We rent out camera drones to film and survey crews, and I want our own 8-inch FPV quadcopter: four 8-inch propellers, flown by radio from a live analogue picture. Renters treat them roughly. When an arm comes back damaged, one person at our bench should be able to change it with ordinary hex keys and no soldering. We'd build 1,000 a year at a build cost under 400 euros. The maker is a small machining and moulding shop with an electronics bench. It doesn't work carbon laminate, and assembly is by hand.

It has to lift 2 kg strapped under the belly, plus our heaviest battery, 0.9 kg, strapped on top. Straps and batteries are ours. Target weight without battery is 523 g. We run six-cell packs, 22.2 V, and I want 25 N from each motor in full-throttle bursts. Motors should turn 22,200 rpm unloaded, so our flight settings carry over. With propellers and video antenna off, it must fit a case 350 x 350 x 70 mm inside. The pilot's camera should tilt by hand from level to 35 degrees up, and the middle 115 degrees of its view, seen from above, must be free of propellers. Use is outdoors in dry weather, dust included.

It must take the spares we already stock: XT60 battery plugs, 19 mm cameras with M2 side holes, boards on a 30.5 mm square with 4 mm holes, propellers with a 5 mm bore, motors on four M3 screws on a 19 mm circle, and SMA video antennas. Crews also bolt an action camera on the nose, with the usual fingers (3 mm prong, 3.2 mm gaps, M5 bolt).

---

**What it has to lift**

At the target weight the craft flies at 0.523 + 0.9 + 2 = 3.4 kg. My parts sum comes out heavier (see the check), so I size for 3.5 kg, which is 34 N or 8.6 N a motor in hover. Full throttle is 4 x 25 = 100 N. The two cases that size the frame are 25 N up at the end of an arm, and full yaw, when one diagonal pulls hard and the other idles and the body twists.

**Decisions**

1. **Keep the propellers out of the picture.** A plain X with 208 mm between neighbours is the smallest layout, but its discs cut the view to about 104° when the camera is tilted fully up. I move the front motors out to 132.5 mm from the centre line and the rear ones to 124 mm. The clear view is then about 127° at worst. Going wider would lengthen the arms, and the case stops it at about 153 mm. Front and rear discs on one side clear each other by only 5 mm: √(8.5² + 208²) − 203.2.

2. **No folding arms.** Unfolded, the craft is 308 mm wide, 278 mm long and 58 mm high, so it fits the case. Hinges would add mass and play for nothing.

3. **Arms that come off one by one.** A one-piece frame has fewer parts, but one bent arm scraps it. Here each arm lies between a deck plate and a bottom plate, on two 2.5 mm dowels and two M3 screws. Twelve screws from below free the bottom plate, and four more free the motor. The arm then drops off its dowels while the electronics stay closed. Each arm is symmetrical about its own length, so one spare serves left and right. That halves the programs and the stock, which serves the cost aim.

4. **Aluminium, pocketed.** Without carbon laminate, 7075-T6 sheet gives high strength for its weight. Arms are 6 mm thick and 11.5 mm wide, plates 2.5 mm. All are routed flat and pocketed from below to a 1 mm skin.
   - Rear arm at its weakest section: 25 N x 131 mm / 46 mm³ = 71 MPa. The front arm carries 57 MPa. Yield is near 500 MPa. A fresh pack gives about 25 x 40 / 33 = 30 N, so 86 MPa; doubled at a notch, each burst swings it by ±86 MPa, against the ±159 MPa or so that 7075-T6 bears in fatigue.
   - The rear motor rises about 1.9 mm: 25 x 135³ / (3 x 71,000 x 150).
   - Solid arms would add about 34 g a set.

5. **A waist that resists yaw.** Under the boards, both plates keep their 1 mm skin instead of an open window, which would leave only narrow rails. The bottom plate meets the front arm seat with a 6 mm radius. I estimate 1.4° of twist at full yaw, still to be tested.

6. **Direct drive.** A 1000 rpm/V winding gives 22,200 rpm on 22.2 V and 9.55 mN·m per ampere.

| Case | Torque needed | Motor gives |
|---|---|---|
| Hover at 3.5 kg | 0.11 N·m | 0.19 N·m lasting (20 A) |
| Full throttle, 25 N | 0.31 N·m (estimate) | 0.40 N·m peak (42 A) |

   No gearing is needed. The motor is an outrunner on a bought 28 x 7 mm wound stator with bought arc magnets and bearings. The shop turns the base, cap, ring and shaft. Thrust goes from the propeller nut through the shaft and its end screw to the lower bearing, which bears up against a land in the base. A wave washer preloads both bearings. The air gap is 15.5 − 0.02 − 1.2 − 14 = 0.28 mm, and at least 0.14 mm at the tolerance limits. A rotor 1 mm narrower with 0.8 mm magnets would leave 0.18 mm, which can close to 0.04 mm, less than a dust grain of 0.075 mm. The thicker magnets make up for the wider gap: 1.2 / 1.48 = 0.81 of their full field crosses it, against 0.8 / 0.98 = 0.82, so torque and speed stay within 1%.

7. **Propellers.** Three blades with 4-inch pitch, moulded in PA6-GF30, two of each hand so that their torques cancel in hover. A flanged lock nut clamps each one onto a grooved seat.

8. **Boards in the middle, battery on top.** The belly belongs to the payload. The speed controller lies below the flight controller on silicone grommets, on four M3 screws. Three thermal pads lead its heat into the deck. Clip-on side shields of polycarbonate would be lost in use, so these are held under the stack nuts. Walls close in would pass only boards with notched sides, so they stand 21.6 mm from the stack's middle, and the terminal hood begins as far behind it: boards up to 42 mm square fit. The top plate stands 21.5 mm above the deck and takes the battery on flush screws.

9. **A nose that shields the lens.** Two 7075 cheeks hold the camera and reach 17 mm ahead of its pivot; the lens sweeps to 15.5 mm. An arc slot stops the tilt at 0 and 40°, and screw friction holds the 8 g camera. The action-camera mount is soft TPU, clamped through metal sleeves.

10. **A soft tail.** One TPU moulding on the tail standoffs carries the SMA jack, leaning back 28°, and the radio's dipole.

**Leads**

- Three 18 AWG leads run along each arm in a slit channel, so they come out sideways when an arm is changed.
- Two 12 AWG leads join the XT60 to the speed controller. They bow enough for the connector to drop out of the top plate.
- The flight controller's sockets have 8, 3, 4 and 5 ways, so no lead fits the wrong one.

**Making**

- Routed and pocketed: three plates, four arms. Milled: cheeks.
- Turned: standoffs, mount sleeves, flux rings and shafts; motor bases and bell caps are also milled.
- Moulded: propellers, shields, terminal hood, action-camera mount, tail holder. Whether the volume carries the six moulds is still to be costed.
- Sawn from a polycarbonate profile: lead channels.
- Machine placed: both boards.
- Bought: stators, magnets, bearings, camera, video transmitter, receiver, antennas, connector, capacitor, fasteners.

**Assembly**

1. Build and balance the bells, then the motors.
2. Solder the capacitor and battery connector to the speed controller.
3. Press nuts and dowels into the deck; fit stack screws and standoffs.
4. With the deck upside down, drop on the arms and bottom plate and fit eight screws.
5. Fit transmitter, receiver, motors, channels and leads.
6. Fit thermal pads and speed controller and solder the motor leads to it, then fit flight controller, shields and hood.
7. Fit the camera in its cheeks, then the tail holder.
8. Fit the top plate, connector, action-camera mount and antenna. Propellers go on last.

**Check against the brief**

| Target | Verdict |
|---|---|
| 523 g without battery | Missed: about 599 g by the parts sum, mostly for the metal frame; thinner metal would twist more. Will the buyer take 76 g over, plus what the changes below add? |
| 2 kg payload, 0.9 kg battery | Lift met on paper: 100 N against 34 N; take-off still unsafe; to be tested in flight |
| 25 N a motor | Arms met: 86 MPa on a fresh pack, 172 at a notch, against 500, and fatigue as above; thrust to be tested |
| 22,200 rpm unloaded | 1000 x 22.2 by the winding; to be tested, as drag takes a little off |
| Case 350 x 350 x 70 | Met: 308 x 278 x 58 mm, with the new legs off as well |
| Tilt 0 to 35° | Met: 0 to 40° |
| 115° clear of propellers | Met: about 127° |
| Arm change, hex keys, no soldering | Met: 16 screws; the time is to be tested |
| Rough treatment | Not shown: a bent arm is swapped, but nose, waist and tail need drop tests before release |
| Stocked spares, action camera | Partly met: XT60, SMA, 5 mm propeller shaft, 19 mm motor circle and action-camera fingers are as asked; boards up to 42 mm square fit between the side shields and before the terminal hood, and the widest in stock is to be confirmed; a camera without a second hole 5 mm from the first fits too, but has no tilt stop |
| Outdoors, dry, dusty | Dust of 0.075 mm passes the air gap, 0.14 mm at worst; coarser grit and the bearings are to be tested |
| 1,000 a year | Suits these processes; capacity to be confirmed |
| Under 400 euros | Not costed; served by shared left and right parts, bought stators and a sawn channel. Parts, moulds and hours must be priced before release |

Trade-offs I accept, save where a change is named:

- Full throttle draws about 4 x 33 = 132 A, and 4 x 40 = 160 A from a fresh pack, through a connector rated at 60 A lasting and 180 A for seconds, so the controller cuts back after 5 s.
- There is no fuse or main switch. Unplugging the pack isolates it.
- The bearings have shields only, and sand as coarse as the air gap can lodge in it, so grit is still a risk. A jammed motor drops the craft, so the motors must first run in blown dust and sand.
- The propeller root has little fatigue margin: an estimated 56 MPa on a fresh pack against about 65. A thrown blade can injure, so the roots must be thicker; by how much is to be worked out, then fatigue-tested.
- The frame's first twisting mode is estimated at 50 Hz, which the flight tuning must respect.
- The craft stands on its screw heads, 1.65 mm off the ground, so a belly load needs a stand or a hand launch. Turning propellers rule out the hand launch: the craft must get removable legs, taller than the load, at some cost in weight. Their length waits for the height of the buyer's tallest load.

Neither the legs nor the thicker blade roots are in the model that follows. Next:

1. Draw and test the legs and blade roots; release waits for them.
2. Run the motors in blown dust and sand, drop-test the nose, waist and tail, and price the parts, moulds and hours, also before release.
3. Ask the buyer about the weight, the tallest load and the widest stocked board; release waits for the answers.

design.py (build123d, millimetres) builds the pieces and their assembly, and ends with product, the parts list, where each made piece names the folder of its shop programs. Its other words: bodies: what moves as one, the first standing still; joins: how the copies of a body hold; joints: a tree, each at 0 in the pose drawn; holds_by: the pair that keeps a setting, or hand, or load; flexible: thin and springy; stops: copies that meet at the end of a range; cables: drawn only; order: each copy with the way it comes from, and how far; show: about six seconds of the product at work; in_place: wound, tied or threaded where it sits; carries: the load of its use; yearly: how many are made in a year; spec: the ratings, loads, sizes and flows of such a product; drives: what moves each axis; tools: tool points with their payload; balances: it walks, flies, swims or balances; tolerances: datums, sizes and fits that matter, by piece. Part 1 of 2:

FILE: design.py
"""8-inch long-range FPV quadcopter. The nose points to -y, so the craft's left side is +x."""
import functools
import math

from build123d import *


# ---------------------------------------------------------------- decks
HEAD_H = 1.65  # the craft stands on the heads of its M3 button screws
PLATE_T = 2.5
ARM_T = 6
STANDOFF_L, STANDOFF_D, STANDOFF_EDGE, STANDOFF_TAP = 21.5, 5, 0.25, 7
STANDOFF_KNURL = 6  # a knurled band in the middle, by which it is held against its screw
ARM_Z = HEAD_H + PLATE_T
DECK_Z = ARM_Z + ARM_T
FLOOR_Z = DECK_Z + PLATE_T
TOP_Z = FLOOR_Z + STANDOFF_L
ROOF_Z = TOP_Z + PLATE_T
M2_HOLE, M25_HOLE, M3_HOLE = 2.2, 2.7, 3.2
PRESS_NUT_HOLE, PRESS_NUT_SHANK, PRESS_NUT_D, PRESS_NUT_H = 4.2, 0.9, 6.3, 1.5  # self-clinching nut M3, hardened for sheet to 90 HRB
DOWEL_D, DOWEL_L, DOWEL_PRESS, DOWEL_SLIP = 2.5, 10, 2.48, 2.54  # pressed into the deck, a slip fit in the arms
SKIN, POCKET_R = 1, 2.2
CORNER_R = 1.2  # inside corners of the routed plates
WAIST_R = 6  # where the bottom plate's waist meets the front arms' seat
CSK_HEAD, CSK_H, CSK_D = 6, 1.7, 6.4  # head of DIN 7991 M3, and the countersink that takes it flush

# ---------------------------------------------------------------- arms (the left side)
FRONT_MOTOR, FRONT_SWEEP = (132.5, -104), -15
REAR_MOTOR, REAR_SWEEP = (124, 104), 43
ARM_W = 11.5
MOTOR_PCD = 19  # motor foot: four M3 on a 19 mm circle
ARM_VENT_D, ARM_TIP_HOLE = 8, 15
ARM_BAYS, ARM_BAYS_FROM, ARM_RIB = (7.2, 6.2, 4.6), 12, 2  # the pockets narrow toward the root, where the moment grows
ROOT_GAP = 0.05  # from the centre line to each butting root


def along(motor, sweep, back, side=0.0):
    """The point on an arm that lies so far back from its motor, and so far to the tail side of its centre line."""
    c, s = math.cos(math.radians(sweep)), math.sin(math.radians(sweep))
    return (motor[0] - back * c - side * s, motor[1] - back * s + side * c)


def pair(*points):
    return [(s * x, y) for x, y in points for s in (1, -1)]


on_front = functools.partial(along, FRONT_MOTOR, FRONT_SWEEP)
on_rear = functools.partial(along, REAR_MOTOR, REAR_SWEEP)
FRONT_EAR, REAR_EAR = 109.5, 135.3  # where the plates end on the arms
FRONT_BOLTS, FRONT_DOWELS = (114.5, 127.5), (120.5, 133.5)  # from the motor's axis
REAR_BOLTS, REAR_DOWELS = (141, 157.5), (147, 163.5)
ARM_BOLTS = pair(*map(on_front, FRONT_BOLTS), *map(on_rear, REAR_BOLTS))
ARM_DOWELS = pair(*map(on_front, FRONT_DOWELS), *map(on_rear, REAR_DOWELS))
MID_POST, TAIL_POST = (9.7, -14.5), (9.7, 67.5)
CHANNEL_L, CHANNEL_W, CHANNEL_H, CHANNEL_WALL = 64, 9, 3.6, 0.6
FRONT_CHANNEL, REAR_CHANNEL = 37, 65  # from the motor's axis
SLEEVE_FROM, SLEEVE_L = 15, 9
LEAD_D, LEAD_PITCH = 2.1, 2.3  # 18 AWG silicone

# ---------------------------------------------------------------- nose
CHEEK_X, CHEEK_WEB, CHEEK_BOSS = 12.2, 2.4, 5
CHEEK_NOSE = 17  # ahead of the pivot: the cheeks lead the lens at every tilt
NOSE_SCREW_Y, CHIN_SCREW_Y, CHEEK_SCREW_Y = -141, -137.5, -111
PIVOT_Y, PIVOT_Z, CAMERA_TILT, CAMERA_TILT_MAX = -140, 19, 25, 40
CAMERA_W = 19  # micro camera: 19 mm wide, M2 side holes
SPACER_L = 1.5
LOCK_R = 5  # a second screw runs in an arc slot, which ends the tilt
CHEEK_TAP, CHEEK_DRILL = 6.5, 8.3  # depths
MOUNT_Y = (NOSE_SCREW_Y + CHEEK_SCREW_Y) / 2
MOUNT_BASE, MOUNT_FLOOR, MOUNT_BOLT_Z, PRONG_R = 2.5, 5.2, 13.75, 7.5
PRONG_T, PRONG_GAP, MOUNT_HALF = 3, 3.2, 9.2  # action-camera fingers: 3 mm prongs, 3.2 mm gaps, M5 bolt
MOUNT_BOLT_HOLE, MOUNT_SEAT_D, MOUNT_NUT_H = 5.2, 8.8, 4.7
MOUNT_NUT_AF = 7.6  # the soft pocket grips the 8 mm nut, which stays when the bolt is out
NUT_FLOOR, NUT_BOSS, NUT_BOSS_R = 6.4, 11.4, 6  # the nut's pocket and its boss, from the centre line
LIMITER_D, LIMITER_L, LIMITER_HOLE = 4.5, 2.2, 4.3  # sleeves carry the screws' clamp through the soft base
LIMITER_FLANGE, LIMITER_FLANGE_T = 8, 0.6  # their flanges squeeze the base, so that it can't unbutton
MOUNT_SCREWS = pair((CHEEK_X, NOSE_SCREW_Y), (CHEEK_X, CHEEK_SCREW_Y))

# ---------------------------------------------------------------- stack
STACK_Y, STACK_PITCH = -47, 30.5  # 30.5 mm stack pattern
BOARD_T, BOARD_HALF, BOARD_WAIST, BOARD_NOTCH, BOARD_HOLE = 1.6, 18.3, 16.4, 12.2, 4
STACK_HALF = 18  # the deck beside the stack
BOARD_ROOM = 21.6  # from the stack's middle to the shields and the hood, for boards up to 42 mm square
GROMMET_FLANGE, THIN_NUT_H, STACK_NUT_H = 2.3, 1.5, 2.4
GROMMET_H = BOARD_T + 2 * GROMMET_FLANGE
ESC_Z = FLOOR_Z + THIN_NUT_H + GROMMET_FLANGE
FC_Z = ESC_Z + GROMMET_H
SHIELD_Z, SHIELD_T, SHIELD_DROP = FC_Z + BOARD_T + GROMMET_FLANGE, 1.2, 13.3
USB_WINDOW, USB_Z = (12.8, 6.8), FC_Z - 1.65  # passes a USB-C plug's 12.35 x 6.5 grip
SHIELD_RIB = (1.4, 0.4)
ESC_FRONT, ESC_REAR, ESC_TONGUE = -49, 29, 13  # the front tongue carries two bridges and the capacitor
INLET_END, INLET_HALF = 45.4, 6.4  # the battery's tongue passes between the middle standoffs
FET_PITCH, FRONT_PAD_X, FRONT_BRIDGE_Y = 5.8, 11.2, -27.2
FRONT_PADS = [(FRONT_PAD_X, FRONT_BRIDGE_Y + n * FET_PITCH) for n in (-1, 0, 1)]
REAR_PADS = [(x, 27.2) for x in (6.2, 10.8, 15.4)]  # motor pads
BATTERY_PAD = (3, 42.4)
THERMAL_PAD = (16, 8, 3.5)  # soft pads, which the switches under the board press in by a fifth
THERMAL_PADS = [(0, -78.7), *pair((THERMAL_PAD[0] / 2 + 0.1, -24.4))]
MOTOR_HOLE, BATTERY_HOLE, CAPACITOR_HOLE = 1.7, 3.3, 1  # for 18 AWG, 12 AWG and 0.8 mm wire
HARNESS_X, HARNESS_Y, SOCKET_X, SOCKET_DEPTH = -4, -11, 6.5, 3.3  # JST-SH sockets
HOOD_Z, HOOD_H, HOOD_WALL, HOOD_HALF = 22.7, 6, 1.2, 19.6
HOOD_FRONT, HOOD_BORE = STACK_Y + BOARD_ROOM - MID_POST[1], STANDOFF_D - 0.3
HOOD_SADDLE_R = 5
CAPACITOR_D, CAPACITOR_L, CAPACITOR_PITCH, CAPACITOR_LEG = 10, 20, 5, 2.5
CAPACITOR_AT = (8.5, -43.5)  # its foot, on the speed controller
CAPACITOR_PADS = [(CAPACITOR_AT[0] + CAPACITOR_LEG, CAPACITOR_AT[1] + s * CAPACITOR_PITCH / 2) for s in (1, -1)]
STACK_HOLES = pair((STACK_PITCH / 2, STACK_Y - STACK_PITCH / 2), (STACK_PITCH / 2, STACK_Y + STACK_PITCH / 2))

# ---------------------------------------------------------------- tail
VTX_Y, VTX_SIZE, VTX_PITCH = 31, (24, 34, 6.5), 20  # 20 mm transmitter pattern
VTX_HOLES = pair((VTX_PITCH / 2, VTX_Y - VTX_PITCH / 2), (VTX_PITCH / 2, VTX_Y + VTX_PITCH / 2))
RX_Y, RX_SIZE, TIE_T, TIE_W = 56, (18, 11, 4), 1, 2.5
XT60_Y, XT60_SCREW_X, XT60_PIN_X, XT60_SIZE = 57, 10.1, 3.6, (15.4, 8.2)  # XT60: pins 7.2 apart
PLUS_SIDE = -1  # XT60: plus at the square end (-x), minus at the bevelled end (+x)
SHELF_AT, SHELF_T, SHELF_HALF, ANTENNA_LEAN = (8.7, 13.9), 2.5, 6.2, 28  # from the foot of the tail standoffs
SMA_D, SMA_PITCH, SMA_TAIL_D, SMA_HOLE = 6.35, 0.706, 4.2, 4.6  # SMA: 1/4-36 thread
SMA_FLANGE, SMA_SCREW_X = (16, 5.7, 1.65), 6.1  # SMA two-hole flange: M2.5 screws 12.2 apart
JACK_NUT_AF, JACK_NUT_H = 5, 2  # the nuts stick in windows of the side walls
HOLDER_IN, HOLDER_OUT, SHUT_OFF = 5.7, 9.2, 3.2  # the inner walls lean more, as the mould's halves meet along them
DIPOLE_AT, DIPOLE_SPAN, DIPOLE_D = (10.1, 5), 146, 3.5
TEE_D, TEE_L, CLIP_D, CLIP_THROAT, CLIP_MOUTH = 5, 10, 3.45, 2.6, 4.4  # the dipole snaps in from behind, its tee between the walls
BELT_Y, BELT_LOW, BELT_HIGH, BELT_LIP = DIPOLE_AT[0] + (DIPOLE_D + TIE_W) / 2, 0.6, 10.9, 1.5  # a tie in this groove shuts both clips
HOLDER_BACK = BELT_Y + TIE_W / 2 + BELT_LIP
ANTENNA_L = 160
DRAFT = 1

# ---------------------------------------------------------------- motor 2807, heights from the top of the arm
FOOT_H, LUG_R, FOOT_HUB_D = 4, 2.8, 15.6
TUBE_D, TUBE_H, LAND_D = 14, 14.3, 10.6
BEARING_ID, BEARING_OD, BEARING_W, INNER_RING_D = 6, 12, 4, 7.6  # MR126ZZ
SEAT_R = (BEARING_OD - 0.014) / 2  # 12 N7
LOWER_BEARING_Z, UPPER_BEARING_Z = 1.5, 9.5
WAVE_Z, WAVE_H, WAVE_ID, WAVE_OD = UPPER_BEARING_Z + BEARING_W, 0.4, 6.1, 7.8  # a wave washer, 0.75 high when free, preloads both bearings with 3 N
STATOR_Z, STATOR_D, STATOR_H, SLOTS, END_TURN = 7, 28, 7, 12, 1.6
POLES, MAGNET_T, MAGNET_ARC, GLUE = 14, 1.2, 19, 0.02  # an SH grade, so that the thin magnets bear the peak current when hot
BELL_D, RING_Z, RING_TOP = 33.4, 6.4, 15.2
RING_WALL = 1.2  # carries the magnets' flux at 1.5 T
RING_ID = BELL_D - 2 * RING_WALL
CAP_UNDER, CAP_TOP, SEAT_Z = 16.2, 18.7, 19.2
CAP_HUB_Z, CAP_HUB_R, CAP_ROOM_R = 14.7, 4.8, 13.6
MAGNET_TOP, FINGER_H, FINGER_PLAY = STATOR_Z + STATOR_H, 1.5, 0.2  # fourteen fingers on the cap space the magnets, with so many degrees of play a side
VENTS, VENT_IN, VENT_OUT, VENT_ARC, VENT_BEVEL = 6, 11, 14.3, 46, 0.9
SHAFT_TOP, THREAD_FROM, SHAFT_BORE, SHAFT_BORE_L, SHAFT_TAP = 32.5, 23.5, 2, 6, 6.5
JOURNAL_D, SHAFT_PRESS_D, PROP_SHAFT_D = 5.99, 6.03, 5  # the journal slides through the bearings, so that the bell lifts off
SHAFT_END, COLLAR_Z = LOWER_BEARING_Z, WAVE_Z + WAVE_H  # the end screw seats on the shaft, and its washer takes the thrust to the lower bearing
GROOVES, GROOVE_W, GROOVE_DEPTH, GROOVE_R = 6, 2, 0.3, 5  # grooves in the seat, into which the propeller's hub beds

# ---------------------------------------------------------------- propeller, heights from its seat
HUB_D, HUB_H, HUB_BORE = 13.6, 6, 5.1
HUB_CORES, HUB_CORE_D, HUB_CORE_PCD, HUB_CORE_DEPTH = 6, 1.6, 9.3, 4
ROOT_FILLET = 2  # each blade thickens toward the hub, and blends into it
NUT_ROOM_R, BELL_ROOM_R, ROOM_SLOPE = 7.5, 9, 35  # the blends stay within the hub's two faces so far out, and then slope away
TRAILING_LAND, CAMBER = 0.6, 0.035
PITCH, ROOT_ANGLE = 101.6, 28  # 8 x 4 inch; toward the hub the blade keeps this angle
# radius, leading edge and trailing edge (ahead), height of the chord's middle, thickness
PLANFORM = [(4.5, 4.8, -3.4, 2.7, 3.8), (8, 5.8, -5.5, 3.1, 3.4), (12, 7.1, -7.6, 3.5, 2.7), (17, 9.5, -10.0, 3.6, 2.3),
            (22, 11.1, -11.3, 3.6, 2.2), (28, 11.4, -11.1, 3.5, 2.1), (35, 11.4, -10.6, 3.4, 2.0), (43, 11.3, -9.8, 3.4, 1.9),
            (51, 10.9, -8.9, 3.3, 1.8), (59, 10.4, -7.9, 3.1, 1.7), (67, 9.9, -6.9, 2.9, 1.6), (74, 9.4, -5.9, 2.6, 1.5),
            (81, 9.0, -5.0, 2.3, 1.4), (87, 8.4, -3.9, 1.9, 1.3), (92, 7.3, -3.2, 1.5, 1.2), (97, 5.0, -3.0, 1.1, 1.1),
            (101.6, 2.3, -2.9, 0.7, 1.0)]


def twisted(r, lead, trail, middle, thickness):
    """Radius, leading edge (ahead, height), trailing edge (ahead, height), thickness."""
    rise = (lead - trail) * min(PITCH / (2 * math.pi * r), math.tan(math.radians(ROOT_ANGLE)))
    return (r, lead, middle + rise / 2, trail, middle - rise / 2, thickness)


BLADE = [twisted(*row) for row in PLANFORM]

# name, place, direction of the arm, hand (1: anticlockwise), angle of the propeller, angle of the bell
ROTORS = [("front left", FRONT_MOTOR, FRONT_SWEEP, 1, 164, -7),
          ("front right", (-FRONT_MOTOR[0], FRONT_MOTOR[1]), 180 - FRONT_SWEEP, -1, 14, 7),
          ("rear right", (-REAR_MOTOR[0], REAR_MOTOR[1]), 180 - REAR_SWEEP, 1, 3.5, 8),
          ("rear left", REAR_MOTOR, REAR_SWEEP, -1, 165.5, -1)]

ON_BASE = (Align.CENTER, Align.CENTER, Align.MIN)
HANGING = (Align.CENTER, Align.CENTER, Align.MAX)


# ================================================================ sketches
def outline(points, radius=0.0, plane=Plane.XY):
    """A closed outline through points (x, y) or (x, y, corner radius)."""
    if sum(a[0] * b[1] - a[1] * b[0] for a, b in zip(points, points[1:] + points[:1])) < 0:
        points = points[::-1]
    corners = [(Vector(x, y), own[0] if own else radius) for x, y, *own in points]
    with BuildSketch() as sketch:
        Polygon(*[p for p, _ in corners], align=None)
        for r in sorted({r for _, r in corners if r}):
            fillet([v for v in sketch.vertices() if any(own == r and (Vector(v) - p).length < 1e-6 for p, own in corners)], r)
    return plane * sketch.face()


def symmetric(half):
    """The points of one half, and their mirror images about the y axis."""
    return half + [(-x, *rest) for x, *rest in reversed(half) if x]


def section(points):
    """A half section (radius, height) to revolve about z."""
    return outline(points, plane=Plane.XZ)


def hexagon(across, plane=Plane.XY):
    with BuildSketch(plane) as sketch:
        RegularPolygon(across / 2, 6, major_radius=False)
    return sketch.sketch


def xt60_outline(more, radius):
    """The XT60's keyed outline: one end is bevelled."""
    x, y = XT60_SIZE[0] / 2 + more, XT60_SIZE[1] / 2 + more
    return outline([(-x, -y), (x - 2.6, -y), (x, 2.6 - y), (x, y - 2.6), (x - 2.6, y), (-x, y)], radius)


# ================================================================ frame
def bay(half, front, rear):
    return outline(symmetric([(half, front), (half, rear)]), POCKET_R)


def top_pockets():
    """Under the plate"""
    return [bay(8.5, -134.5, -105), bay(10.8, -103, -62.5), bay(10.8, -60.5, -19.5), bay(7.8, -9.5, 1), bay(7.8, 37.5, 50)]


def make_top_plate():
    edge = [(5.7, -137), (9.5, -144.5), (16.3, -144.5, 2.5), (16, -117, 6), (17.6, -111, 4), (17.2, -105, 3), (13.1, -100.5, 3),
            (13.1, -20, 2), (15.1, -16.3, 2), (15.1, -11, 2), (10.2, -6.3, 2), (10, 40.3, 3), (14.8, 52, 3), (13.6, 70.8, 2),
            (9, 73), (6, 68.6)]
    with BuildPart() as plate:
        extrude(outline(symmetric(edge), CORNER_R), PLATE_T)
        extrude(outline(symmetric([(0, 3.3), (5.8, 8.5), (5, 30.2), (0, 35)]), CORNER_R), PLATE_T, mode=Mode.SUBTRACT)
        extrude(Pos(0, XT60_Y) * xt60_outline(0.15, CORNER_R), PLATE_T, mode=Mode.SUBTRACT)
        extrude(top_pockets(), PLATE_T - SKIN, mode=Mode.SUBTRACT)
        with Locations(Plane.XY.offset(PLATE_T)):
            with Locations(*pair(MID_POST, TAIL_POST)):
                CounterSinkHole(M3_HOLE / 2, CSK_D / 2, counter_sink_angle=90)
            with Locations(*MOUNT_SCREWS):
                Hole(M3_HOLE / 2)
            with Locations(*pair((XT60_SCREW_X, XT60_Y))):
                Hole(M25_HOLE / 2)
    return plate.part


def deck_pockets():
    """Under the stack; the skin braces the waist, which twists when the craft yaws"""
    return [bay(11.5, -60, -31)]


def make_deck_plate():
    edge = [(9.5, -83.5, 1.5), (12, -78.6, 3), on_front(FRONT_EAR, -ARM_W / 2), (*on_front(FRONT_EAR, ARM_W / 2 - 0.5), 2), (STACK_HALF, -60, 3),
            (STACK_HALF, -28, 4), (15.5, -22, 4), (*on_rear(155, -ARM_W / 2), 3), on_rear(REAR_EAR, -ARM_W / 2),
            (11.5, 26, 3), (11.5, 37, 3), (14, 43.5, 3), (14, 72.5, 3)]
    with BuildPart() as plate:
        extrude(outline(symmetric(edge), CORNER_R), PLATE_T)
        extrude(deck_pockets(), PLATE_T - SKIN, mode=Mode.SUBTRACT)
        # vents under the video transmitter and the receiver
        extrude([outline(symmetric([(0, 3), (7, 10), (7, 47.5)]), POCKET_R), bay(6, 51.5, 69)], PLATE_T, mode=Mode.SUBTRACT)
        with BuildSketch():  # slots for the receiver's tie
            with Locations(*pair((RX_SIZE[0] / 2 + 1.2, RX_Y))):
                SlotOverall(5.4, 2.4, rotation=90)
        extrude(amount=PLATE_T, mode=Mode.SUBTRACT)
        for places, d in ((ARM_BOLTS, PRESS_NUT_HOLE), (ARM_DOWELS, DOWEL_PRESS), (pair(MID_POST, TAIL_POST) + STACK_HOLES, M3_HOLE), (VTX_HOLES, M2_HOLE)):
            with Locations(*places):
                Hole(d / 2)
    return plate.part


def bottom_pockets():
    """Under the nose, and in the waist, which this skin braces together with the deck's"""
    return [outline(symmetric([(13.3, -130.5), (13.3, -115.5), (7.8, -115.5), (7.8, -106.5), (13.3, -106.5), (21.5, -82), (0, -77.5)]), POCKET_R), bay(7, -61, -20)]


def make_bottom_plate():
    edge = [(6.8, -133, 2), (9.3, -141.3), (15.7, -141.3, 2), (15.9, -104, 6), (25.3, -77.5, 3), (*on_front(FRONT_EAR + 1, 4), 2),
            (11.5, -65.5, WAIST_R), (11.5, -27, 2), (14.5, -19, 3), (*on_rear(155, -ARM_W / 2), 3), on_rear(REAR_EAR + 0.5, -ARM_W / 2),
            (*on_rear(REAR_EAR + 0.5, ARM_W / 2), 2), (7, 4, 4)]
    with BuildPart() as plate:
        extrude(outline(symmetric(edge), CORNER_R), PLATE_T)
        extrude(bottom_pockets(), PLATE_T - SKIN, mode=Mode.SUBTRACT)
        # a key reaches the middle standoffs' screws through the holes under them
        with Locations(*ARM_BOLTS, *pair(MID_POST, (CHEEK_X, CHIN_SCREW_Y), (CHEEK_X, CHEEK_SCREW_Y))):
            Hole(M3_HOLE / 2)
        with Locations(*ARM_DOWELS):
            Hole(M25_HOLE / 2)
    return plate.part


def arm_pockets(ear):
    step = (ear - ARM_RIB - ARM_BAYS_FROM) / len(ARM_BAYS)
    return [Rot(0, 0, 90) * bay(width / 2, ARM_BAYS_FROM + k * step, ARM_BAYS_FROM + (k + 1) * step - ARM_RIB) for k, width in enumerate(ARM_BAYS)]


def arm(motor, sweep, ear, bolts, dowels):
    """An arm along x with its motor at the origin. Its root is a wedge, so it serves left and right: one face butts on its twin."""
    tip = (motor[0] - ROOT_GAP) / math.cos(math.radians(sweep))
    root = [(-tip, 0, 1), (ARM_W / 2 * math.tan(math.radians(abs(sweep))) - tip, ARM_W / 2, 2)]
    side = root + [(-14, ARM_W / 2, 5), (-7.4, 10.1, 3), (0, 8.4, 6), (7.4, 10.1, 3), (12, 5.6, 4), (22, 2.6, 2.5)]
    with BuildPart() as part:
        extrude(outline(side + [(x, -y, r) for x, y, r in reversed(side) if y]), ARM_T)
        extrude(arm_pockets(ear), ARM_T - SKIN, mode=Mode.SUBTRACT)
        Hole(ARM_VENT_D / 2)
        with PolarLocations(MOTOR_PCD / 2, 4, 45):
            Hole(M3_HOLE / 2)
        with Locations((ARM_TIP_HOLE, 0), *[(-back, 0) for back in bolts]):
            Hole(M3_HOLE / 2)
        with Locations(*[(-back, 0) for back in dowels]):
            Hole(DOWEL_SLIP / 2)
    return part.part


def make_front_arm():
    return arm(FRONT_MOTOR, FRONT_SWEEP, FRONT_EAR, FRONT_BOLTS, FRONT_DOWELS)


def make_rear_arm():
    return arm(REAR_MOTOR, REAR_SWEEP, REAR_EAR, REAR_BOLTS, REAR_DOWELS)


def make_standoff():
    r, c, tap = STANDOFF_D / 2, STANDOFF_EDGE, STANDOFF_TAP
    with BuildPart() as post:
        revolve(section([(1.5, 0), (r - c, 0), (r, c), (r, STANDOFF_L - c), (r - c, STANDOFF_L), (1.5, STANDOFF_L), (1.5, STANDOFF_L - tap),
                         (1.25, STANDOFF_L - tap), (1.25, tap), (1.5, tap)]), Axis.Z)
    return post.part


CHEEK_H = TOP_Z - ARM_Z
CHEEK_BACK = CHEEK_SCREW_Y - PIVOT_Y + 3.2
CHEEK_EDGE = [(-8.5, 0, 1.5), (CHEEK_BACK, 0, 1), (CHEEK_BACK, CHEEK_H, 1), (-4.5, CHEEK_H, 1.5), (-CHEEK_NOSE, 25.5, 4), (-CHEEK_NOSE, 9.3, 4)]
CHEEK_WINDOW = [(8.5, 4.5), (23, 4.5), (23, CHEEK_H - 4.5), (7, CHEEK_H - 4.5), (10.5, CHEEK_H / 2)]
CHEEK_BOSS_H, CHEEK_BOSS_W, CHEEK_WINDOW_R = 10, 6.4, 2.5
CHEEK_HOLES = [(NOSE_SCREW_Y - PIVOT_Y, CHEEK_H), (CHEEK_SCREW_Y - PIVOT_Y, CHEEK_H), (CHIN_SCREW_Y - PIVOT_Y, 0), (CHEEK_SCREW_Y - PIVOT_Y, 0)]


def cheek_bosses():
    """Where the cheek keeps its full thickness: a post at the back, and a boss for each front screw."""
    w, top, low = CHEEK_BOSS_W / 2, CHEEK_HOLES[0][0], CHEEK_HOLES[2][0]
    return [outline([(CHEEK_BACK - 2 * w, 0), (CHEEK_BACK, 0, 1), (CHEEK_BACK, CHEEK_H, 1), (CHEEK_BACK - 2 * w, CHEEK_H)]),
            outline([(top - w + 0.4, CHEEK_H - CHEEK_BOSS_H, 2), (top + w - 0.4, CHEEK_H - CHEEK_BOSS_H, 2), (top + w - 0.4, CHEEK_H), (top - w + 0.4, CHEEK_H)]),
            outline([(low - w + 0.4, 0), (low + w - 0.4, 0), (low + w - 0.4, CHEEK_BOSS_H, 2), (low - w + 0.4, CHEEK_BOSS_H, 2)])]


def lock_slot():
    with BuildSketch() as slot:
        with BuildLine(mode=Mode.PRIVATE) as arc:
            CenterArc((0, PIVOT_Z - ARM_Z), LOCK_R, 1 - CAMERA_TILT_MAX / 2, CAMERA_TILT_MAX - 2)
        SlotArc(arc.edge(), M2_HOLE)
    return slot.sketch


def make_camera_cheek():
    """Lies flat: x toward the tail from the pivot, y up. Both sides are alike, so it serves left and right."""
    with BuildPart() as cheek:
        extrude(outline(CHEEK_EDGE), CHEEK_WEB / 2, both=True)
        extrude(cheek_bosses(), CHEEK_BOSS / 2, both=True)
        extrude([outline(CHEEK_WINDOW, CHEEK_WINDOW_R), lock_slot().face()], CHEEK_BOSS, both=True, mode=Mode.SUBTRACT)
        with Locations((0, PIVOT_Z - ARM_Z)):
            Hole(M2_HOLE / 2)
        for x, y in CHEEK_HOLES:
            with Locations(Plane((x, y, 0), z_dir=(0, 1 if y else -1, 0))):
                Hole(1.5, CHEEK_TAP)
                Hole(1.25, CHEEK_DRILL)
    return cheek.part


def channel_section():
    """A flat tube, slit along one side so that the leads slip in."""
    w, h, t = CHANNEL_W / 2, CHANNEL_H, CHANNEL_WALL
    return [(-w, 0, 0.6), (w, 0), (w, t), (t - w, t), (t - w, h - t, 0.6), (w - t, h - t, 0.6), (w - t, t + 0.5), (w, t + 0.5), (w, h, 1.2), (-w, h, 1.2)]


def make_lead_channel():
    with BuildPart() as channel:
        extrude(outline(channel_section(), plane=Plane.YZ), CHANNEL_L)
    return channel.part


# ================================================================ motor
def foot_outline():
    with BuildSketch() as foot:
        Circle(FOOT_HUB_D / 2 + 0.2)
        for turn in (45, 135):
            SlotCenterToCenter(MOTOR_PCD, 2 * LUG_R, rotation=turn)
        fillet([v for v in foot.vertices() if math.hypot(v.X, v.Y) < FOOT_HUB_D / 2 + 0.5 and abs(v.Y) > 0.1], 2.2)
    return foot.sketch


BASE_SECTION = [(SEAT_R + 0.3, 0), (FOOT_HUB_D / 2, 0), (FOOT_HUB_D / 2, STATOR_Z), (TUBE_D / 2, STATOR_Z), (TUBE_D / 2, TUBE_H - 0.3),
                (TUBE_D / 2 - 0.3, TUBE_H), (SEAT_R + 0.3, TUBE_H), (SEAT_R, TUBE_H - 0.3), (SEAT_R, UPPER_BEARING_Z),
                (LAND_D / 2, UPPER_BEARING_Z), (LAND_D / 2, LOWER_BEARING_Z + BEARING_W), (SEAT_R, LOWER_BEARING_Z + BEARING_W), (SEAT_R, 0.3)]


def make_motor_base():
    with BuildPart() as base:
        extrude(foot_outline(), FOOT_H)
        Hole(FOOT_HUB_D / 2 - 0.5)
        revolve(section(BASE_SECTION), Axis.Z)
        with PolarLocations(MOTOR_PCD / 2, 4, 45):
            Hole(1.5)
    return base.part


CAP_OUTSIDE = [(HUB_D / 2, SEAT_Z), (HUB_D / 2 + 0.5, CAP_TOP), (VENT_IN, CAP_TOP), (BELL_D / 2, RING_TOP + 0.9), (BELL_D / 2, RING_TOP)]
FINGER_Z, SPIGOT_IN = MAGNET_TOP - FINGER_H, VENT_OUT
CAP_INSIDE = [(SPIGOT_IN, FINGER_Z), (SPIGOT_IN, CAP_HUB_Z), (BEARING_ID / 2 + 0.3, CAP_HUB_Z), (BEARING_ID / 2, CAP_HUB_Z + 0.3)]
SPIGOT_R = RING_ID / 2 - GLUE


def vent_outline():
    with BuildSketch() as vent:
        Circle(VENT_OUT)
        Circle(VENT_IN, mode=Mode.SUBTRACT)
        Polygon((0, 0), *[Vector(BELL_D, 0).rotate(Axis.Z, a) for a in (-VENT_ARC / 2, VENT_ARC / 2)], align=None, mode=Mode.INTERSECT)
        fillet([v for v in vent.vertices() if abs(v.Y) > 1], 1.1)
    return vent.sketch


def magnet_seat():
    """The gap between two fingers."""
    inner, outer, near, far = VENT_OUT - 0.5, BELL_D / 2, -FINGER_PLAY, MAGNET_ARC + FINGER_PLAY
    flanks = [Vector(r, 0).rotate(Axis.Z, a) for r, a in ((inner, near), (outer, near), (outer, far), (inner, far))]
    return outline([(p.X, p.Y) for p in flanks])


def make_bell_cap():
    with BuildPart() as bevel:
        extrude(Pos(0, 0, CAP_TOP - VENT_BEVEL) * vent_outline().face(), VENT_BEVEL + 0.1, taper=-45)
    with BuildPart() as cap:
        revolve(section(CAP_OUTSIDE + [(SPIGOT_R, RING_TOP), (SPIGOT_R, FINGER_Z + 0.3), (SPIGOT_R - 0.3, FINGER_Z)] + CAP_INSIDE + [(BEARING_ID / 2, SEAT_Z)]), Axis.Z)
        with BuildSketch():  # room for the winding; the balancing putty goes into its outer corner
            Circle(CAP_ROOM_R)
            Circle(CAP_HUB_R, mode=Mode.SUBTRACT)
        extrude(amount=CAP_UNDER, mode=Mode.SUBTRACT)
        extrude([Rot(0, 0, k * 360 / POLES) * magnet_seat() for k in range(POLES)], MAGNET_TOP, mode=Mode.SUBTRACT)
        extrude([Pos(0, 0, CAP_HUB_Z) * Rot(0, 0, k * 360 / VENTS) * vent_outline().face() for k in range(VENTS)], SEAT_Z - CAP_HUB_Z, mode=Mode.SUBTRACT)
        with PolarLocations(0, VENTS):
            add(bevel.part, mode=Mode.SUBTRACT)
        with BuildSketch(Plane.XY.offset(SEAT_Z)):
            with PolarLocations(GROOVE_R + HUB_D / 4, GROOVES):
                SlotCenterToCenter(HUB_D / 2, GROOVE_W)
        extrude(amount=-GROOVE_DEPTH, mode=Mode.SUBTRACT)
    return cap.part


def make_flux_ring():
    with BuildPart() as ring:
        revolve(section([(RING_ID / 2, RING_Z), (BELL_D / 2 - 0.3, RING_Z), (BELL_D / 2, RING_Z + 0.3), (BELL_D / 2, RING_TOP),
                         (RING_ID / 2 + 0.2, RING_TOP), (RING_ID / 2, RING_TOP - 0.2)]), Axis.Z)
    return ring.part


SHAFT_OUTSIDE = [(JOURNAL_D / 2 - 0.3, SHAFT_END), (JOURNAL_D / 2, SHAFT_END + 0.3), (JOURNAL_D / 2, COLLAR_Z), (INNER_RING_D / 2, COLLAR_Z),
                 (INNER_RING_D / 2, CAP_HUB_Z), (SHAFT_PRESS_D / 2, CAP_HUB_Z), (SHAFT_PRESS_D / 2, SEAT_Z - 0.5), (SHAFT_PRESS_D / 2 - 0.2, SEAT_Z - 0.2),
                 (PROP_SHAFT_D / 2, SEAT_Z - 0.2), (PROP_SHAFT_D / 2, SHAFT_TOP - 0.5), (PROP_SHAFT_D / 2 - 0.5, SHAFT_TOP)]
SHAFT_DRILL = SHAFT_TAP + 2


def make_motor_shaft():
    low, floor = SHAFT_END, SHAFT_TOP - SHAFT_BORE_L
    with BuildPart() as shaft:
        revolve(section(SHAFT_OUTSIDE + [(SHAFT_BORE / 2, SHAFT_TOP), (SHAFT_BORE / 2, floor), (0, floor - 0.36), (0, low + SHAFT_DRILL + 0.45), (1.25, low + SHAFT_DRILL),
                                         (1.25, low + SHAFT_TAP), (1.5, low + SHAFT_TAP), (1.5, low)]), Axis.Z)
    return shaft.part


TOOTH_W, YOKE_R, SHOE_T, SHOE_GAP = 2, 8.4, 0.8, 1.6


def make_stator_core():
    with BuildPart() as core:
        with BuildSketch():
            Circle(STATOR_D / 2)
            Circle(STATOR_D / 2 - SHOE_T, mode=Mode.SUBTRACT)
            with PolarLocations(STATOR_D / 2, SLOTS, 180 / SLOTS):
                Rectangle(4 * SHOE_T, SHOE_GAP, mode=Mode.SUBTRACT)
            with PolarLocations(STATOR_D / 4, SLOTS):
                Rectangle(STATOR_D / 2 - SHOE_T, TOOTH_W)
            Circle(YOKE_R)
            Circle(TUBE_D / 2 + GLUE, mode=Mode.SUBTRACT)
        extrude(amount=STATOR_H)
        chamfer(core.edges().filter_by(GeomType.CIRCLE).filter_by(lambda e: e.radius < TUBE_D / 2 + 0.1), 0.25)
    return core.part


def make_stator_winding():
    """Twelve coils, and the jumpers that join them under the stack."""
    with BuildPart() as coil:
        for r, width in ((YOKE_R + 0.1, 4.1), (STATOR_D / 2 - SHOE_T - 0.45, 6)):
            with BuildSketch(Plane.YZ.offset(r)):
                with Locations((0, STATOR_H / 2)):
                    RectangleRounded(width, STATOR_H + 2 * END_TURN, 1.8)
        loft()
        Box(STATOR_D, TOOTH_W, STATOR_H, align=ON_BASE, mode=Mode.SUBTRACT)
    with BuildPart() as winding:
        with PolarLocations(0, SLOTS):
            add(coil.part)
        revolve(section([(YOKE_R + 0.5, -END_TURN - 0.5), (YOKE_R + 2, -END_TURN - 0.5), (YOKE_R + 2, -0.8), (YOKE_R + 0.5, -0.8)]), Axis.Z)
    return winding.part


def make_magnet():
    r = RING_ID / 2 - GLUE
    with BuildPart() as magnet:
        revolve(section([(r - MAGNET_T, 0), (r, 0), (r, STATOR_H), (r - MAGNET_T, STATOR_H)]), Axis.Z, MAGNET_ARC)
    return magnet.part


def tube(inside, outside, length):
    with BuildPart() as part:
        Cylinder(outside / 2, length, align=ON_BASE)
        Hole(inside / 2)
    return part.part


def make_bearing_inner_ring():
    r = BEARING_ID / 2
    with BuildPart() as ring:
        revolve(section([(r, 0, 0.25), (INNER_RING_D / 2, 0), (INNER_RING_D / 2, BEARING_W), (r, BEARING_W, 0.25)]), Axis.Z)
    return ring.part


def make_bearing_outer_ring():
    """With its balls and shields."""
    r, shield, w = INNER_RING_D / 2 + 0.05, BEARING_OD / 2 - 0.8, BEARING_W
    with BuildPart() as ring:
        revolve(section([(r, 0.3), (shield, 0.3), (shield, 0), (BEARING_OD / 2, 0, 0.25), (BEARING_OD / 2, w, 0.25), (shield, w), (shield, w - 0.3), (r, w - 0.3)]), Axis.Z)
    return ring.part


def make_lead_sleeve():
    with BuildPart() as sleeve:
        with BuildSketch(Plane.YZ):
            with Locations((0, CHANNEL_H / 2)):
                SlotOverall(2 * LEAD_PITCH + CHANNEL_H, CHANNEL_H)
                SlotOverall(2 * LEAD_PITCH + CHANNEL_H - 1.2, CHANNEL_H - 1.2, mode=Mode.SUBTRACT)
        extrude(amount=SLEEVE_L)
    return sleeve.part


# ================================================================ propellers
def camber_point(row, hand, f, lift=0.0):
    """The point of a blade's mean line, f of the chord behind its leading edge."""
    r, lead, lead_z, trail, trail_z, _ = row
    return Vector(r, hand * (lead + f * (trail - lead)), lead_z + f * (trail_z - lead_z) + 4 * CAMBER * (lead - trail) * f * (1 - f) + lift)


def aerofoil(row, hand):
    def skin(f, side):
        full = 2.6 * math.sqrt(f) * (1 - f)
        return camber_point(row, hand, f, side * (full * (row[5] - 0.6 * TRAILING_LAND) + f ** 0.4 * TRAILING_LAND) / 2)

    # the lower skin ends a little sooner, so that the trailing edge's land stands square to the blade
    chord = row[1] - row[3]
    slope = math.atan((row[2] - row[4]) / chord + 4 * CAMBER)
    lower_end = 1 - TRAILING_LAND * math.sin(slope) * math.cos(slope) / chord
    steps = [(k / 7) ** 2 for k in range(8)]
    points = [skin(f, 1) for f in steps[:0:-1]] + [skin(f * lower_end, -1) for f in steps]
    return Face(Wire([Edge.make_spline(points, parameters=list(range(len(points)))), Edge.make_line(points[-1], points[0])]))


def hub_cores():
    with BuildPart() as cores:
        with PolarLocations(HUB_CORE_PCD / 2, HUB_CORES, 30):
            Cylinder(HUB_CORE_D / 2, HUB_CORE_DEPTH, align=ON_BASE)
    return cores.part


def hub_room(r, z, rise):
    """Half section of the room beyond one face of the hub."""
    out = r + HUB_H / 2 / math.tan(math.radians(ROOM_SLOPE))
    return section([(0, z), (r, z, ROOT_FILLET), (out, z + rise / 2), (out, z + rise), (0, z + rise)])


@functools.cache
def propeller(hand):
    with BuildPart() as blade:
        loft([aerofoil(row, hand) for row in BLADE])
    with BuildPart() as prop:
        with Locations((0, 0, HUB_H / 2)):
            Cylinder(HUB_D / 2, 3 * HUB_H, rotation=(0, 0, 60))
        with PolarLocations(0, 3):
            add(blade.part)
        fillet(prop.faces().filter_by(GeomType.CYLINDER).edges().filter_by(GeomType.BSPLINE), ROOT_FILLET)
        revolve([hub_room(NUT_ROOM_R, HUB_H, HUB_H), hub_room(BELL_ROOM_R, 0, -HUB_H)], Axis.Z, mode=Mode.SUBTRACT)
        Hole(HUB_BORE / 2)
        add(hub_cores(), mode=Mode.SUBTRACT)
    return prop.part


def make_propeller_ccw():
    return propeller(1)


def make_propeller_cw():
    return propeller(-1)


# ================================================================ moulded fittings
def lean(height, angle=DRAFT):
    """How far a drafted wall leans in over that height."""
    return height * math.tan(math.radians(angle))


def mount_pockets():
    """They core out the buttresses from below"""
    with BuildPart() as pockets:
        with BuildSketch():
            with Locations(*pair((8.4, 0))):
                RectangleRounded(5.6, 11, 1.2)
        extrude(amount=3.6, taper=3)
    return pockets.part


def mount_bolt_way(reach=4.0):
    """The seat of the bolt's head with its hole, and the pocket that traps the nut."""
    with BuildPart() as bolt:
        with Locations(Plane((MOUNT_HALF, 0, MOUNT_BOLT_Z), z_dir=(1, 0, 0))):
            Cylinder(MOUNT_SEAT_D / 2, reach, align=ON_BASE)
            Cylinder(MOUNT_BOLT_HOLE / 2, MOUNT_HALF + NUT_FLOOR, align=HANGING)
    with BuildPart() as nut:
        extrude(hexagon(MOUNT_NUT_AF, Plane((-NUT_FLOOR, 0, MOUNT_BOLT_Z), x_dir=(0, 1, 0), z_dir=(-1, 0, 0))), MOUNT_NUT_H + reach)
    return bolt.part, nut.part


def mount_arch(radius):
    """Seen from the side: round about the bolt, with drafted flanks."""
    a = math.radians(3)
    y, z = radius * math.cos(a), MOUNT_BOLT_Z + radius * math.sin(a)
    with BuildSketch(Plane.YZ) as arch:
        with BuildLine():
            Polyline((y, z), (y + z * math.tan(a), 0), (-y - z * math.tan(a), 0), (-y, z))
            ThreePointArc((-y, z), (0, MOUNT_BOLT_Z + radius), (y, z))
        make_face()
    return arch.sketch


def mount_body():
    top, pitch = MOUNT_BOLT_Z + PRONG_R, MOUNT_Y - NOSE_SCREW_Y
    side, end = CHEEK_X + LIMITER_FLANGE / 2, pitch + LIMITER_FLANGE / 2
    d, inner, outer = lean(top - MOUNT_FLOOR) / 2, PRONG_T / 2, PRONG_T / 2 + PRONG_GAP
    front = [(15.4, 1), (15.3, 3.2), (MOUNT_HALF + 0.4, 9.1), (MOUNT_HALF + 0.15, top + 1), (outer + d + 0.02, top + 1), (outer - d, MOUNT_FLOOR),
             (inner + d, MOUNT_FLOOR), (inner - d - 0.02, top + 1)]
    boss = [(-MOUNT_HALF, 1), (-NUT_BOSS - d, 1), (d - NUT_BOSS, top), (-MOUNT_HALF, top)]
    with BuildPart() as nut_boss:
        extrude(outline(boss, plane=Plane.XZ), pitch, both=True)
        extrude(mount_arch(NUT_BOSS_R), 20, both=True, mode=Mode.INTERSECT)
    with BuildPart() as mount:
        extrude(outline(symmetric(front), plane=Plane.XZ), pitch, both=True)
        extrude(mount_arch(PRONG_R), 20, both=True, mode=Mode.INTERSECT)
        add(nut_boss.part)
        extrude(outline(symmetric([(5.7, -11), (8, -end), (side, -end, 2.5), (side, end, 2.5)]), 1), MOUNT_BASE, taper=DRAFT)
        extrude(outline(symmetric([(5.5, -10.2), (5.5, 10.2)]), 0.8), MOUNT_FLOOR, taper=DRAFT)
        with Locations(*pair((CHEEK_X, -pitch), (CHEEK_X, pitch))):
            Hole(LIMITER_HOLE / 2)
    return mount.part


def make_action_camera_mount():
    with BuildPart() as mount:
        add(mount_body())
        add([mount_pockets(), *mount_bolt_way()], mode=Mode.SUBTRACT)
    return mount.part


LIMITER_OUTSIDE = [(LIMITER_D / 2 - 0.3, 0), (LIMITER_D / 2, 0.3), (LIMITER_D / 2, LIMITER_L), (LIMITER_FLANGE / 2, LIMITER_L), (LIMITER_FLANGE / 2, LIMITER_L + LIMITER_FLANGE_T)]


def make_mount_sleeve():
    with BuildPart() as sleeve:
        revolve(section([(M3_HOLE / 2, 0), *LIMITER_OUTSIDE, (M3_HOLE / 2, LIMITER_L + LIMITER_FLANGE_T)]), Axis.Z)
    return sleeve.part


SHELF = Plane((0, *SHELF_AT), x_dir=(1, 0, 0), z_dir=(0, math.sin(math.radians(ANTENNA_LEAN)), math.cos(math.radians(ANTENNA_LEAN))))


def on_shelf(back, up=0.0):
    p = SHELF.from_local_coords((0, back, up))
    return (p.Y, p.Z)


def holder_posts():
    with BuildPart() as posts:
        with Locations(*pair((TAIL_POST[0], 0))):
            Cone(4.3, 4.3 - lean(STANDOFF_L) * 0.7, STANDOFF_L, align=ON_BASE)
    return posts.part


def holder_bores():
    with BuildPart() as bores:
        with Locations(*pair((TAIL_POST[0], 0))):
            Cone(STANDOFF_D / 2 + 0.02 + lean(STANDOFF_L) * 0.6, STANDOFF_D / 2 + 0.02, STANDOFF_L, align=ON_BASE)
    return bores.part


def holder_room():
    """The room under the shelf, between the two side walls."""
    front, back = on_shelf(-SHELF_HALF, -SHELF_T), on_shelf(SHELF_HALF + 4.5, -SHELF_T)
    with BuildPart() as room:
        extrude(outline([(-2, 0), (back[0] + 1, 0), back, front, (-0.6, front[1])], plane=Plane.YZ), HOLDER_OUT, both=True)
        extrude(outline(symmetric([(HOLDER_IN, 0), (HOLDER_IN - lean(STANDOFF_L, SHUT_OFF), STANDOFF_L)]), plane=Plane.XZ), 30, both=True, mode=Mode.INTERSECT)
    return room.part


def dipole_clip():
    """Seen from the side: the dipole's seat, a throat, and a mouth that opens to the back."""
    throat = math.sqrt(CLIP_D ** 2 - CLIP_THROAT ** 2) / 2
    mouth = [(0, CLIP_THROAT / 2), (throat + 0.3, CLIP_THROAT / 2), (HOLDER_BACK - DIPOLE_AT[0] + 0.5, CLIP_MOUTH / 2)]
    with BuildSketch(Plane.YZ.shift_origin((0, *DIPOLE_AT))) as clip:
        Circle(CLIP_D / 2)
        add(outline(mouth + [(y, -z) for y, z in reversed(mouth)]))
    return clip.sketch


def nut_window():
    """Seen from the side: a slot under the shelf, a little narrower than the jack's nut."""
    half = JACK_NUT_AF / 2 - 0.1
    return outline([on_shelf(y, -SHELF_T - z) for y, z in ((-half, 0), (half, 0), (half, JACK_NUT_H), (-half, JACK_NUT_H))], plane=Plane.YZ)


def belt_notch():
    """The tie's groove in the underside of the walls."""
    with BuildPart() as notch:
        with Locations((0, BELT_Y)):
            Box(2 * HOLDER_OUT + 2, TIE_W + 0.1, BELT_LOW, align=ON_BASE)
    return notch.part


def jack_holes(reach=1.0):
    with BuildPart() as holes:
        with Locations(SHELF.offset(-SHELF_T)):
            Cylinder(SMA_HOLE / 2, SHELF_T + reach, align=ON_BASE)
            with Locations(*pair((SMA_SCREW_X, 0))):
                Cylinder(M25_HOLE / 2, SHELF_T + reach, align=ON_BASE)
    return holes.part


def holder_body():
    front, (near, far) = on_shelf(-SHELF_HALF), (BELT_Y + s * (TIE_W + 0.1) / 2 for s in (-1, 1))
    edge = on_shelf((near - SHELF_AT[0]) / math.cos(math.radians(ANTENNA_LEAN)))
    side = [(0.9, 0), (HOLDER_BACK + 0.1, 0), (HOLDER_BACK - 0.1, BELT_HIGH + TIE_T, 0.6), (far, BELT_HIGH + TIE_T), (far, BELT_HIGH), (near, BELT_HIGH), edge, front, (1.2, front[1], 0.6)]
    with BuildPart() as holder:
        extrude(outline(side, plane=Plane.YZ), HOLDER_OUT + 1, both=True)
        extrude(outline(symmetric([(HOLDER_OUT, 0), (HOLDER_OUT - lean(STANDOFF_L), STANDOFF_L)]), plane=Plane.XZ), 30, both=True, mode=Mode.INTERSECT)
        add(holder_posts())
    return holder.part


def make_tail_holder():
    with BuildPart() as holder:
        add(holder_body())
        add([holder_room(), holder_bores(), belt_notch()], mode=Mode.SUBTRACT)
        extrude([dipole_clip().face(), nut_window()], HOLDER_OUT + 1, both=True, mode=Mode.SUBTRACT)
        add(jack_holes(), mode=Mode.SUBTRACT)
    return holder.part


SHIELD_HALF, SHIELD_STRIP, SHIELD_WALL = BOARD_NOTCH - 0.6, 5.7, 1.4
SHIELD_OUT = BOARD_ROOM + SHIELD_WALL


def shield_window(reach=0.5):
    with BuildPart() as window:
        with BuildSketch(Plane((SHIELD_OUT - SHIELD_WALL - 0.3, 0, USB_Z - SHIELD_Z), x_dir=(0, 1, 0), z_dir=(1, 0, 0))):
            RectangleRounded(*USB_WINDOW, 2)
        extrude(amount=SHIELD_WALL + 0.3 + reach)
    return window.part

def shield_body():
    """The wall hangs outside the widest board, from a strip that lies under the two stack nuts of its side; knocked hard, it leans on the boards' edges."""
    d = lean(SHIELD_DROP) * 0.55
    with BuildPart() as shield:
        with BuildSketch():
            with Locations((STACK_PITCH / 2, 0)):
                SlotCenterToCenter(STACK_PITCH, SHIELD_STRIP, rotation=90)
                Rectangle(SHIELD_OUT - STACK_PITCH / 2, 2 * SHIELD_HALF, align=(Align.MIN, Align.CENTER))
        extrude(amount=SHIELD_T)
        with BuildSketch(Plane.XY.offset(SHIELD_T)):  # a rib from nut to nut
            with Locations((STACK_PITCH / 2, 0)):
                SlotOverall(2 * SHIELD_HALF, SHIELD_RIB[0], rotation=90)
        extrude(amount=SHIELD_RIB[1])
        for z, less in ((0, 0), (-SHIELD_DROP, d)):
            with BuildSketch(Plane.XY.offset(z)):
                with Locations((SHIELD_OUT - SHIELD_WALL / 2, 0)):
                    Rectangle(SHIELD_WALL - 2 * less, 2 * (SHIELD_HALF - less))
        loft()
        with Locations(*[(STACK_PITCH / 2, s * STACK_PITCH / 2) for s in (1, -1)]):
            Hole(M3_HOLE / 2)
    return shield.part


def make_stack_shield():
    with BuildPart() as shield:
        add(shield_body())
        add(shield_window(), mode=Mode.SUBTRACT)
    return shield.part


def hood_rooms():
    """The hollows over the rear motor pads, and the two bores that grip the standoffs"""
    with BuildPart() as rooms:
        for s in (1, -1):
            extrude(outline([(s * x, y) for x, y in ((12.4, HOOD_FRONT - 0.7), (HOOD_HALF - HOOD_WALL, HOOD_FRONT - 0.7), (HOOD_HALF - HOOD_WALL, -4), (12.4, -4))], 0.6), HOOD_H - HOOD_WALL, taper=3)
        with Locations(*pair((MID_POST[0], 0))):
            Cylinder(HOOD_BORE / 2, HOOD_H, align=ON_BASE)
    return rooms.part


def make_terminal_hood():
    """Covers the solder joints behind the stack; the leads of transmitter and receiver lie in the saddle of its bridge."""
    edge = [(13.5, 3.8, 3.4), (13.5, -2.7, 0.6), (HOOD_HALF, -2.7, 2.4), (HOOD_HALF, HOOD_FRONT),
            (11.2, HOOD_FRONT, 0.5), (11.2, -3.8, 0.5)]
    with BuildPart() as hood:
        extrude(outline(symmetric(edge)), HOOD_H)
        draft(hood.faces().sort_by(Axis.Z)[1:-1], Plane.XY, DRAFT)
        add(hood_rooms(), mode=Mode.SUBTRACT)
        with Locations(Plane((0, 0, HOOD_H), z_dir=(0, 1, 0))):
            Cylinder(HOOD_SADDLE_R, 8, mode=Mode.SUBTRACT)
    return hood.part


# ================================================================ boards
def board_edge(front, rear):
    h, w, n = BOARD_HALF, BOARD_WAIST, BOARD_NOTCH
    return symmetric(front + [(h, -n, 0.5), (w, -n, 0.6), (w, n, 0.6), (h, n, 0.5)] + rear)


ESC_EDGE = board_edge([(ESC_TONGUE, ESC_FRONT, 1), (ESC_TONGUE, -BOARD_HALF, 0.6), (BOARD_HALF, -BOARD_HALF, 2.5)],
                      [(BOARD_HALF, ESC_REAR, 1), (INLET_HALF, ESC_REAR, 0.6), (INLET_HALF, INLET_END, 1)])
FC_EDGE = board_edge([(BOARD_HALF, -BOARD_HALF, 2.5)], [(BOARD_HALF, BOARD_HALF, 2.5)])


def board(edge, wire_holes=()):
    with BuildPart() as bare:
        extrude(outline(edge), BOARD_T)
        with GridLocations(STACK_PITCH, STACK_PITCH, 2, 2):
            Hole(BOARD_HOLE / 2)
        for places, d in wire_holes:
            with Locations(*places):
                Hole(d / 2)
    return bare.part


def make_speed_controller():
    return board(ESC_EDGE, [(pair(*FRONT_PADS, *REAR_PADS), MOTOR_HOLE), (pair(BATTERY_PAD), BATTERY_HOLE), (CAPACITOR_PADS, CAPACITOR_HOLE)])


def make_flight_controller():
    return board(FC_EDGE)


def make_grommet():
    r, waist, f = 2.8, BOARD_HOLE / 2, GROMMET_FLANGE
    with BuildPart() as grommet:
        revolve(section([(1.5, 0), (r, 0, 0.4), (r, f), (waist, f), (waist, f + BOARD_T), (r, f + BOARD_T), (r, GROMMET_H, 0.4), (1.5, GROMMET_H)]), Axis.Z)
    return grommet.part


def make_capacitor():
    """It lies on the board toward -x, with its short leads bent down through it."""
    r = CAPACITOR_D / 2
    with BuildPart() as can:
        revolve(outline([(0, 0), (0, r, 0.5), (-1.2, r), (-1.9, r - 0.5), (-2.6, r), (-CAPACITOR_L, r, 0.6), (-CAPACITOR_L, 0)]), Axis.X)
        for y in (CAPACITOR_PITCH / 2, -CAPACITOR_PITCH / 2):
            with BuildLine():
                FilletPolyline((0, y, 0), (CAPACITOR_LEG, y, 0), (CAPACITOR_LEG, y, -r - BOARD_T - 0.5), radius=1.2)
            with BuildSketch(Plane((0, y, 0), z_dir=(1, 0, 0))):
                Circle(0.4)
            sweep()
    return can.part


def make_thermal_pad():
    with BuildPart() as pad:
        Box(*THERMAL_PAD, align=ON_BASE)
    return pad.part


# ================================================================ bought units
CAMERA_BACK, CAMERA_NOSE, LENS_FRONT, CAMERA_TAP = 8, 7, 14, 4.8
CAMERA_HOLES = [(0, 0), (LOCK_R * math.cos(math.radians(CAMERA_TILT_MAX / 2)), LOCK_R * math.sin(math.radians(CAMERA_TILT_MAX / 2)))]
LOOKING = Plane.XZ  # its normal is the camera's line of sight


def make_camera_body():
    with BuildPart() as body:
        with BuildSketch(LOOKING.offset(-CAMERA_BACK)):
            RectangleRounded(CAMERA_W, CAMERA_W, 1.5)
        extrude(amount=CAMERA_BACK + 2.6)
        with BuildSketch(LOOKING.offset(2.6)):
            RectangleRounded(CAMERA_W, CAMERA_W, 1.5)
        with BuildSketch(LOOKING.offset(4.6)):
            RectangleRounded(15.4, 15.4, 6)
        loft()
        with Locations(LOOKING):
            Cylinder(7.5, CAMERA_NOSE, align=ON_BASE)
        with Locations(*[Plane((s * CAMERA_W / 2, y, z), z_dir=(s, 0, 0)) for s in (1, -1) for y, z in CAMERA_HOLES]):
            Hole(1, CAMERA_TAP)
    return body.part


def make_camera_lens():
    with BuildPart() as lens:  # M12 lens with its lock ring
        revolve(outline([(0, -CAMERA_NOSE), (7.2, -CAMERA_NOSE), (7.2, -8.4, 0.3), (6, -8.4), (6, -9.5), (7, -10.5), (7, -LENS_FRONT, 0.5), (4, -LENS_FRONT), (4, 1 - LENS_FRONT), (0, 1 - LENS_FRONT)]), Axis.Y)
    return lens.part


def make_lens_glass():
    with BuildPart() as glass:
        with BuildSketch():
            with BuildLine():
                Polyline((0, -LENS_FRONT - 0.9), (0, 1 - LENS_FRONT), (4, 1 - LENS_FRONT), (4, 0.2 - LENS_FRONT))
                TangentArc((0, -LENS_FRONT - 0.9), (4, 0.2 - LENS_FRONT), tangent=(1, 0))
            make_face()
        revolve(axis=Axis.Y)
    return glass.part


VTX_TAP = 4.8


def make_video_transmitter():
    with BuildPart() as vtx:
        with BuildSketch():
            RectangleRounded(*VTX_SIZE[:2], 1.5)
        extrude(amount=VTX_SIZE[2])
        with Locations((0, 0, VTX_SIZE[2])):  # fins
            with GridLocations(2.4, 1, 7, 1):
                Box(1.2, VTX_SIZE[1] - 6, 1.5, align=HANGING, mode=Mode.SUBTRACT)
        with GridLocations(VTX_PITCH, VTX_PITCH, 2, 2):
            Cylinder(1, VTX_TAP, align=ON_BASE, mode=Mode.SUBTRACT)
        with Locations(Plane((0, VTX_SIZE[1] / 2, VTX_SIZE[2] - 1.4), z_dir=(0, 1, 0))):  # MMCX plug
            Cylinder(1.3, 2, align=ON_BASE)
        with Locations((6, -VTX_SIZE[1] / 2, 3.5)):  # five-way JST-SH plug
            Box(6, 4, 2.8)
    return vtx.part


def make_receiver():
    with BuildPart() as receiver:
        Box(*RX_SIZE, align=ON_BASE)
        fillet(receiver.edges().filter_by(Axis.X), 1)
    return receiver.part


def cable_tie(w, h):
    with BuildPart() as tie:
        with BuildSketch(Plane.XZ):
            RectangleRounded(w + 2 * TIE_T, h + 2 * TIE_T, TIE_T)
            Rectangle(w, h, mode=Mode.SUBTRACT)
        extrude(amount=TIE_W / 2, both=True)
        with Locations((0, 0, -h / 2)):
            Box(4.5, 4.5, 3.4, align=HANGING)
    return tie.part


def make_cable_tie():
    return cable_tie(RX_SIZE[0], RX_SIZE[2] + PLATE_T)


def make_dipole_tie():
    return cable_tie(2 * HOLDER_OUT, BELT_HIGH - BELT_LOW)


XT60_FLANGE, XT60_WELL, XT60_DEPTH, XT60_CUP, XT60_TIP = 4, 5, 7.5, 12, PLATE_T + 0.6


def make_xt60_housing():
    with BuildPart() as housing:
        extrude(Pos(0, 0, -XT60_DEPTH) * xt60_outline(0, CORNER_R), XT60_DEPTH + XT60_TIP)
        with BuildSketch():
            SlotCenterToCenter(2 * XT60_SCREW_X, 5.6)
        extrude(amount=-XT60_FLANGE)
        extrude(Pos(0, 0, -XT60_WELL) * xt60_outline(-0.7, 0.5), 10, mode=Mode.SUBTRACT)
        with Locations(*pair((XT60_SCREW_X, 0))):
            Hole(1.25)
        with Locations(*pair((XT60_PIN_X, 0))):
            Hole(1.75)
    return housing.part


def make_xt60_pin():
    with BuildPart() as pin:
        revolve(section([(0, -XT60_CUP), (2.1, -XT60_CUP), (2.1, -XT60_DEPTH), (1.75, -XT60_DEPTH), (1.75, XT60_TIP, 0.7), (0, XT60_TIP)]), Axis.Z)
        with Locations((0, 0, XT60_TIP)):
            for turn in (0, 90):
                Box(4, 0.35, 5, rotation=(0, 0, turn), align=HANGING, mode=Mode.SUBTRACT)
    return pin.part


SMA_BARREL, SMA_TAIL = 7, 8.5  # along the antenna, from the top of the jack's flange
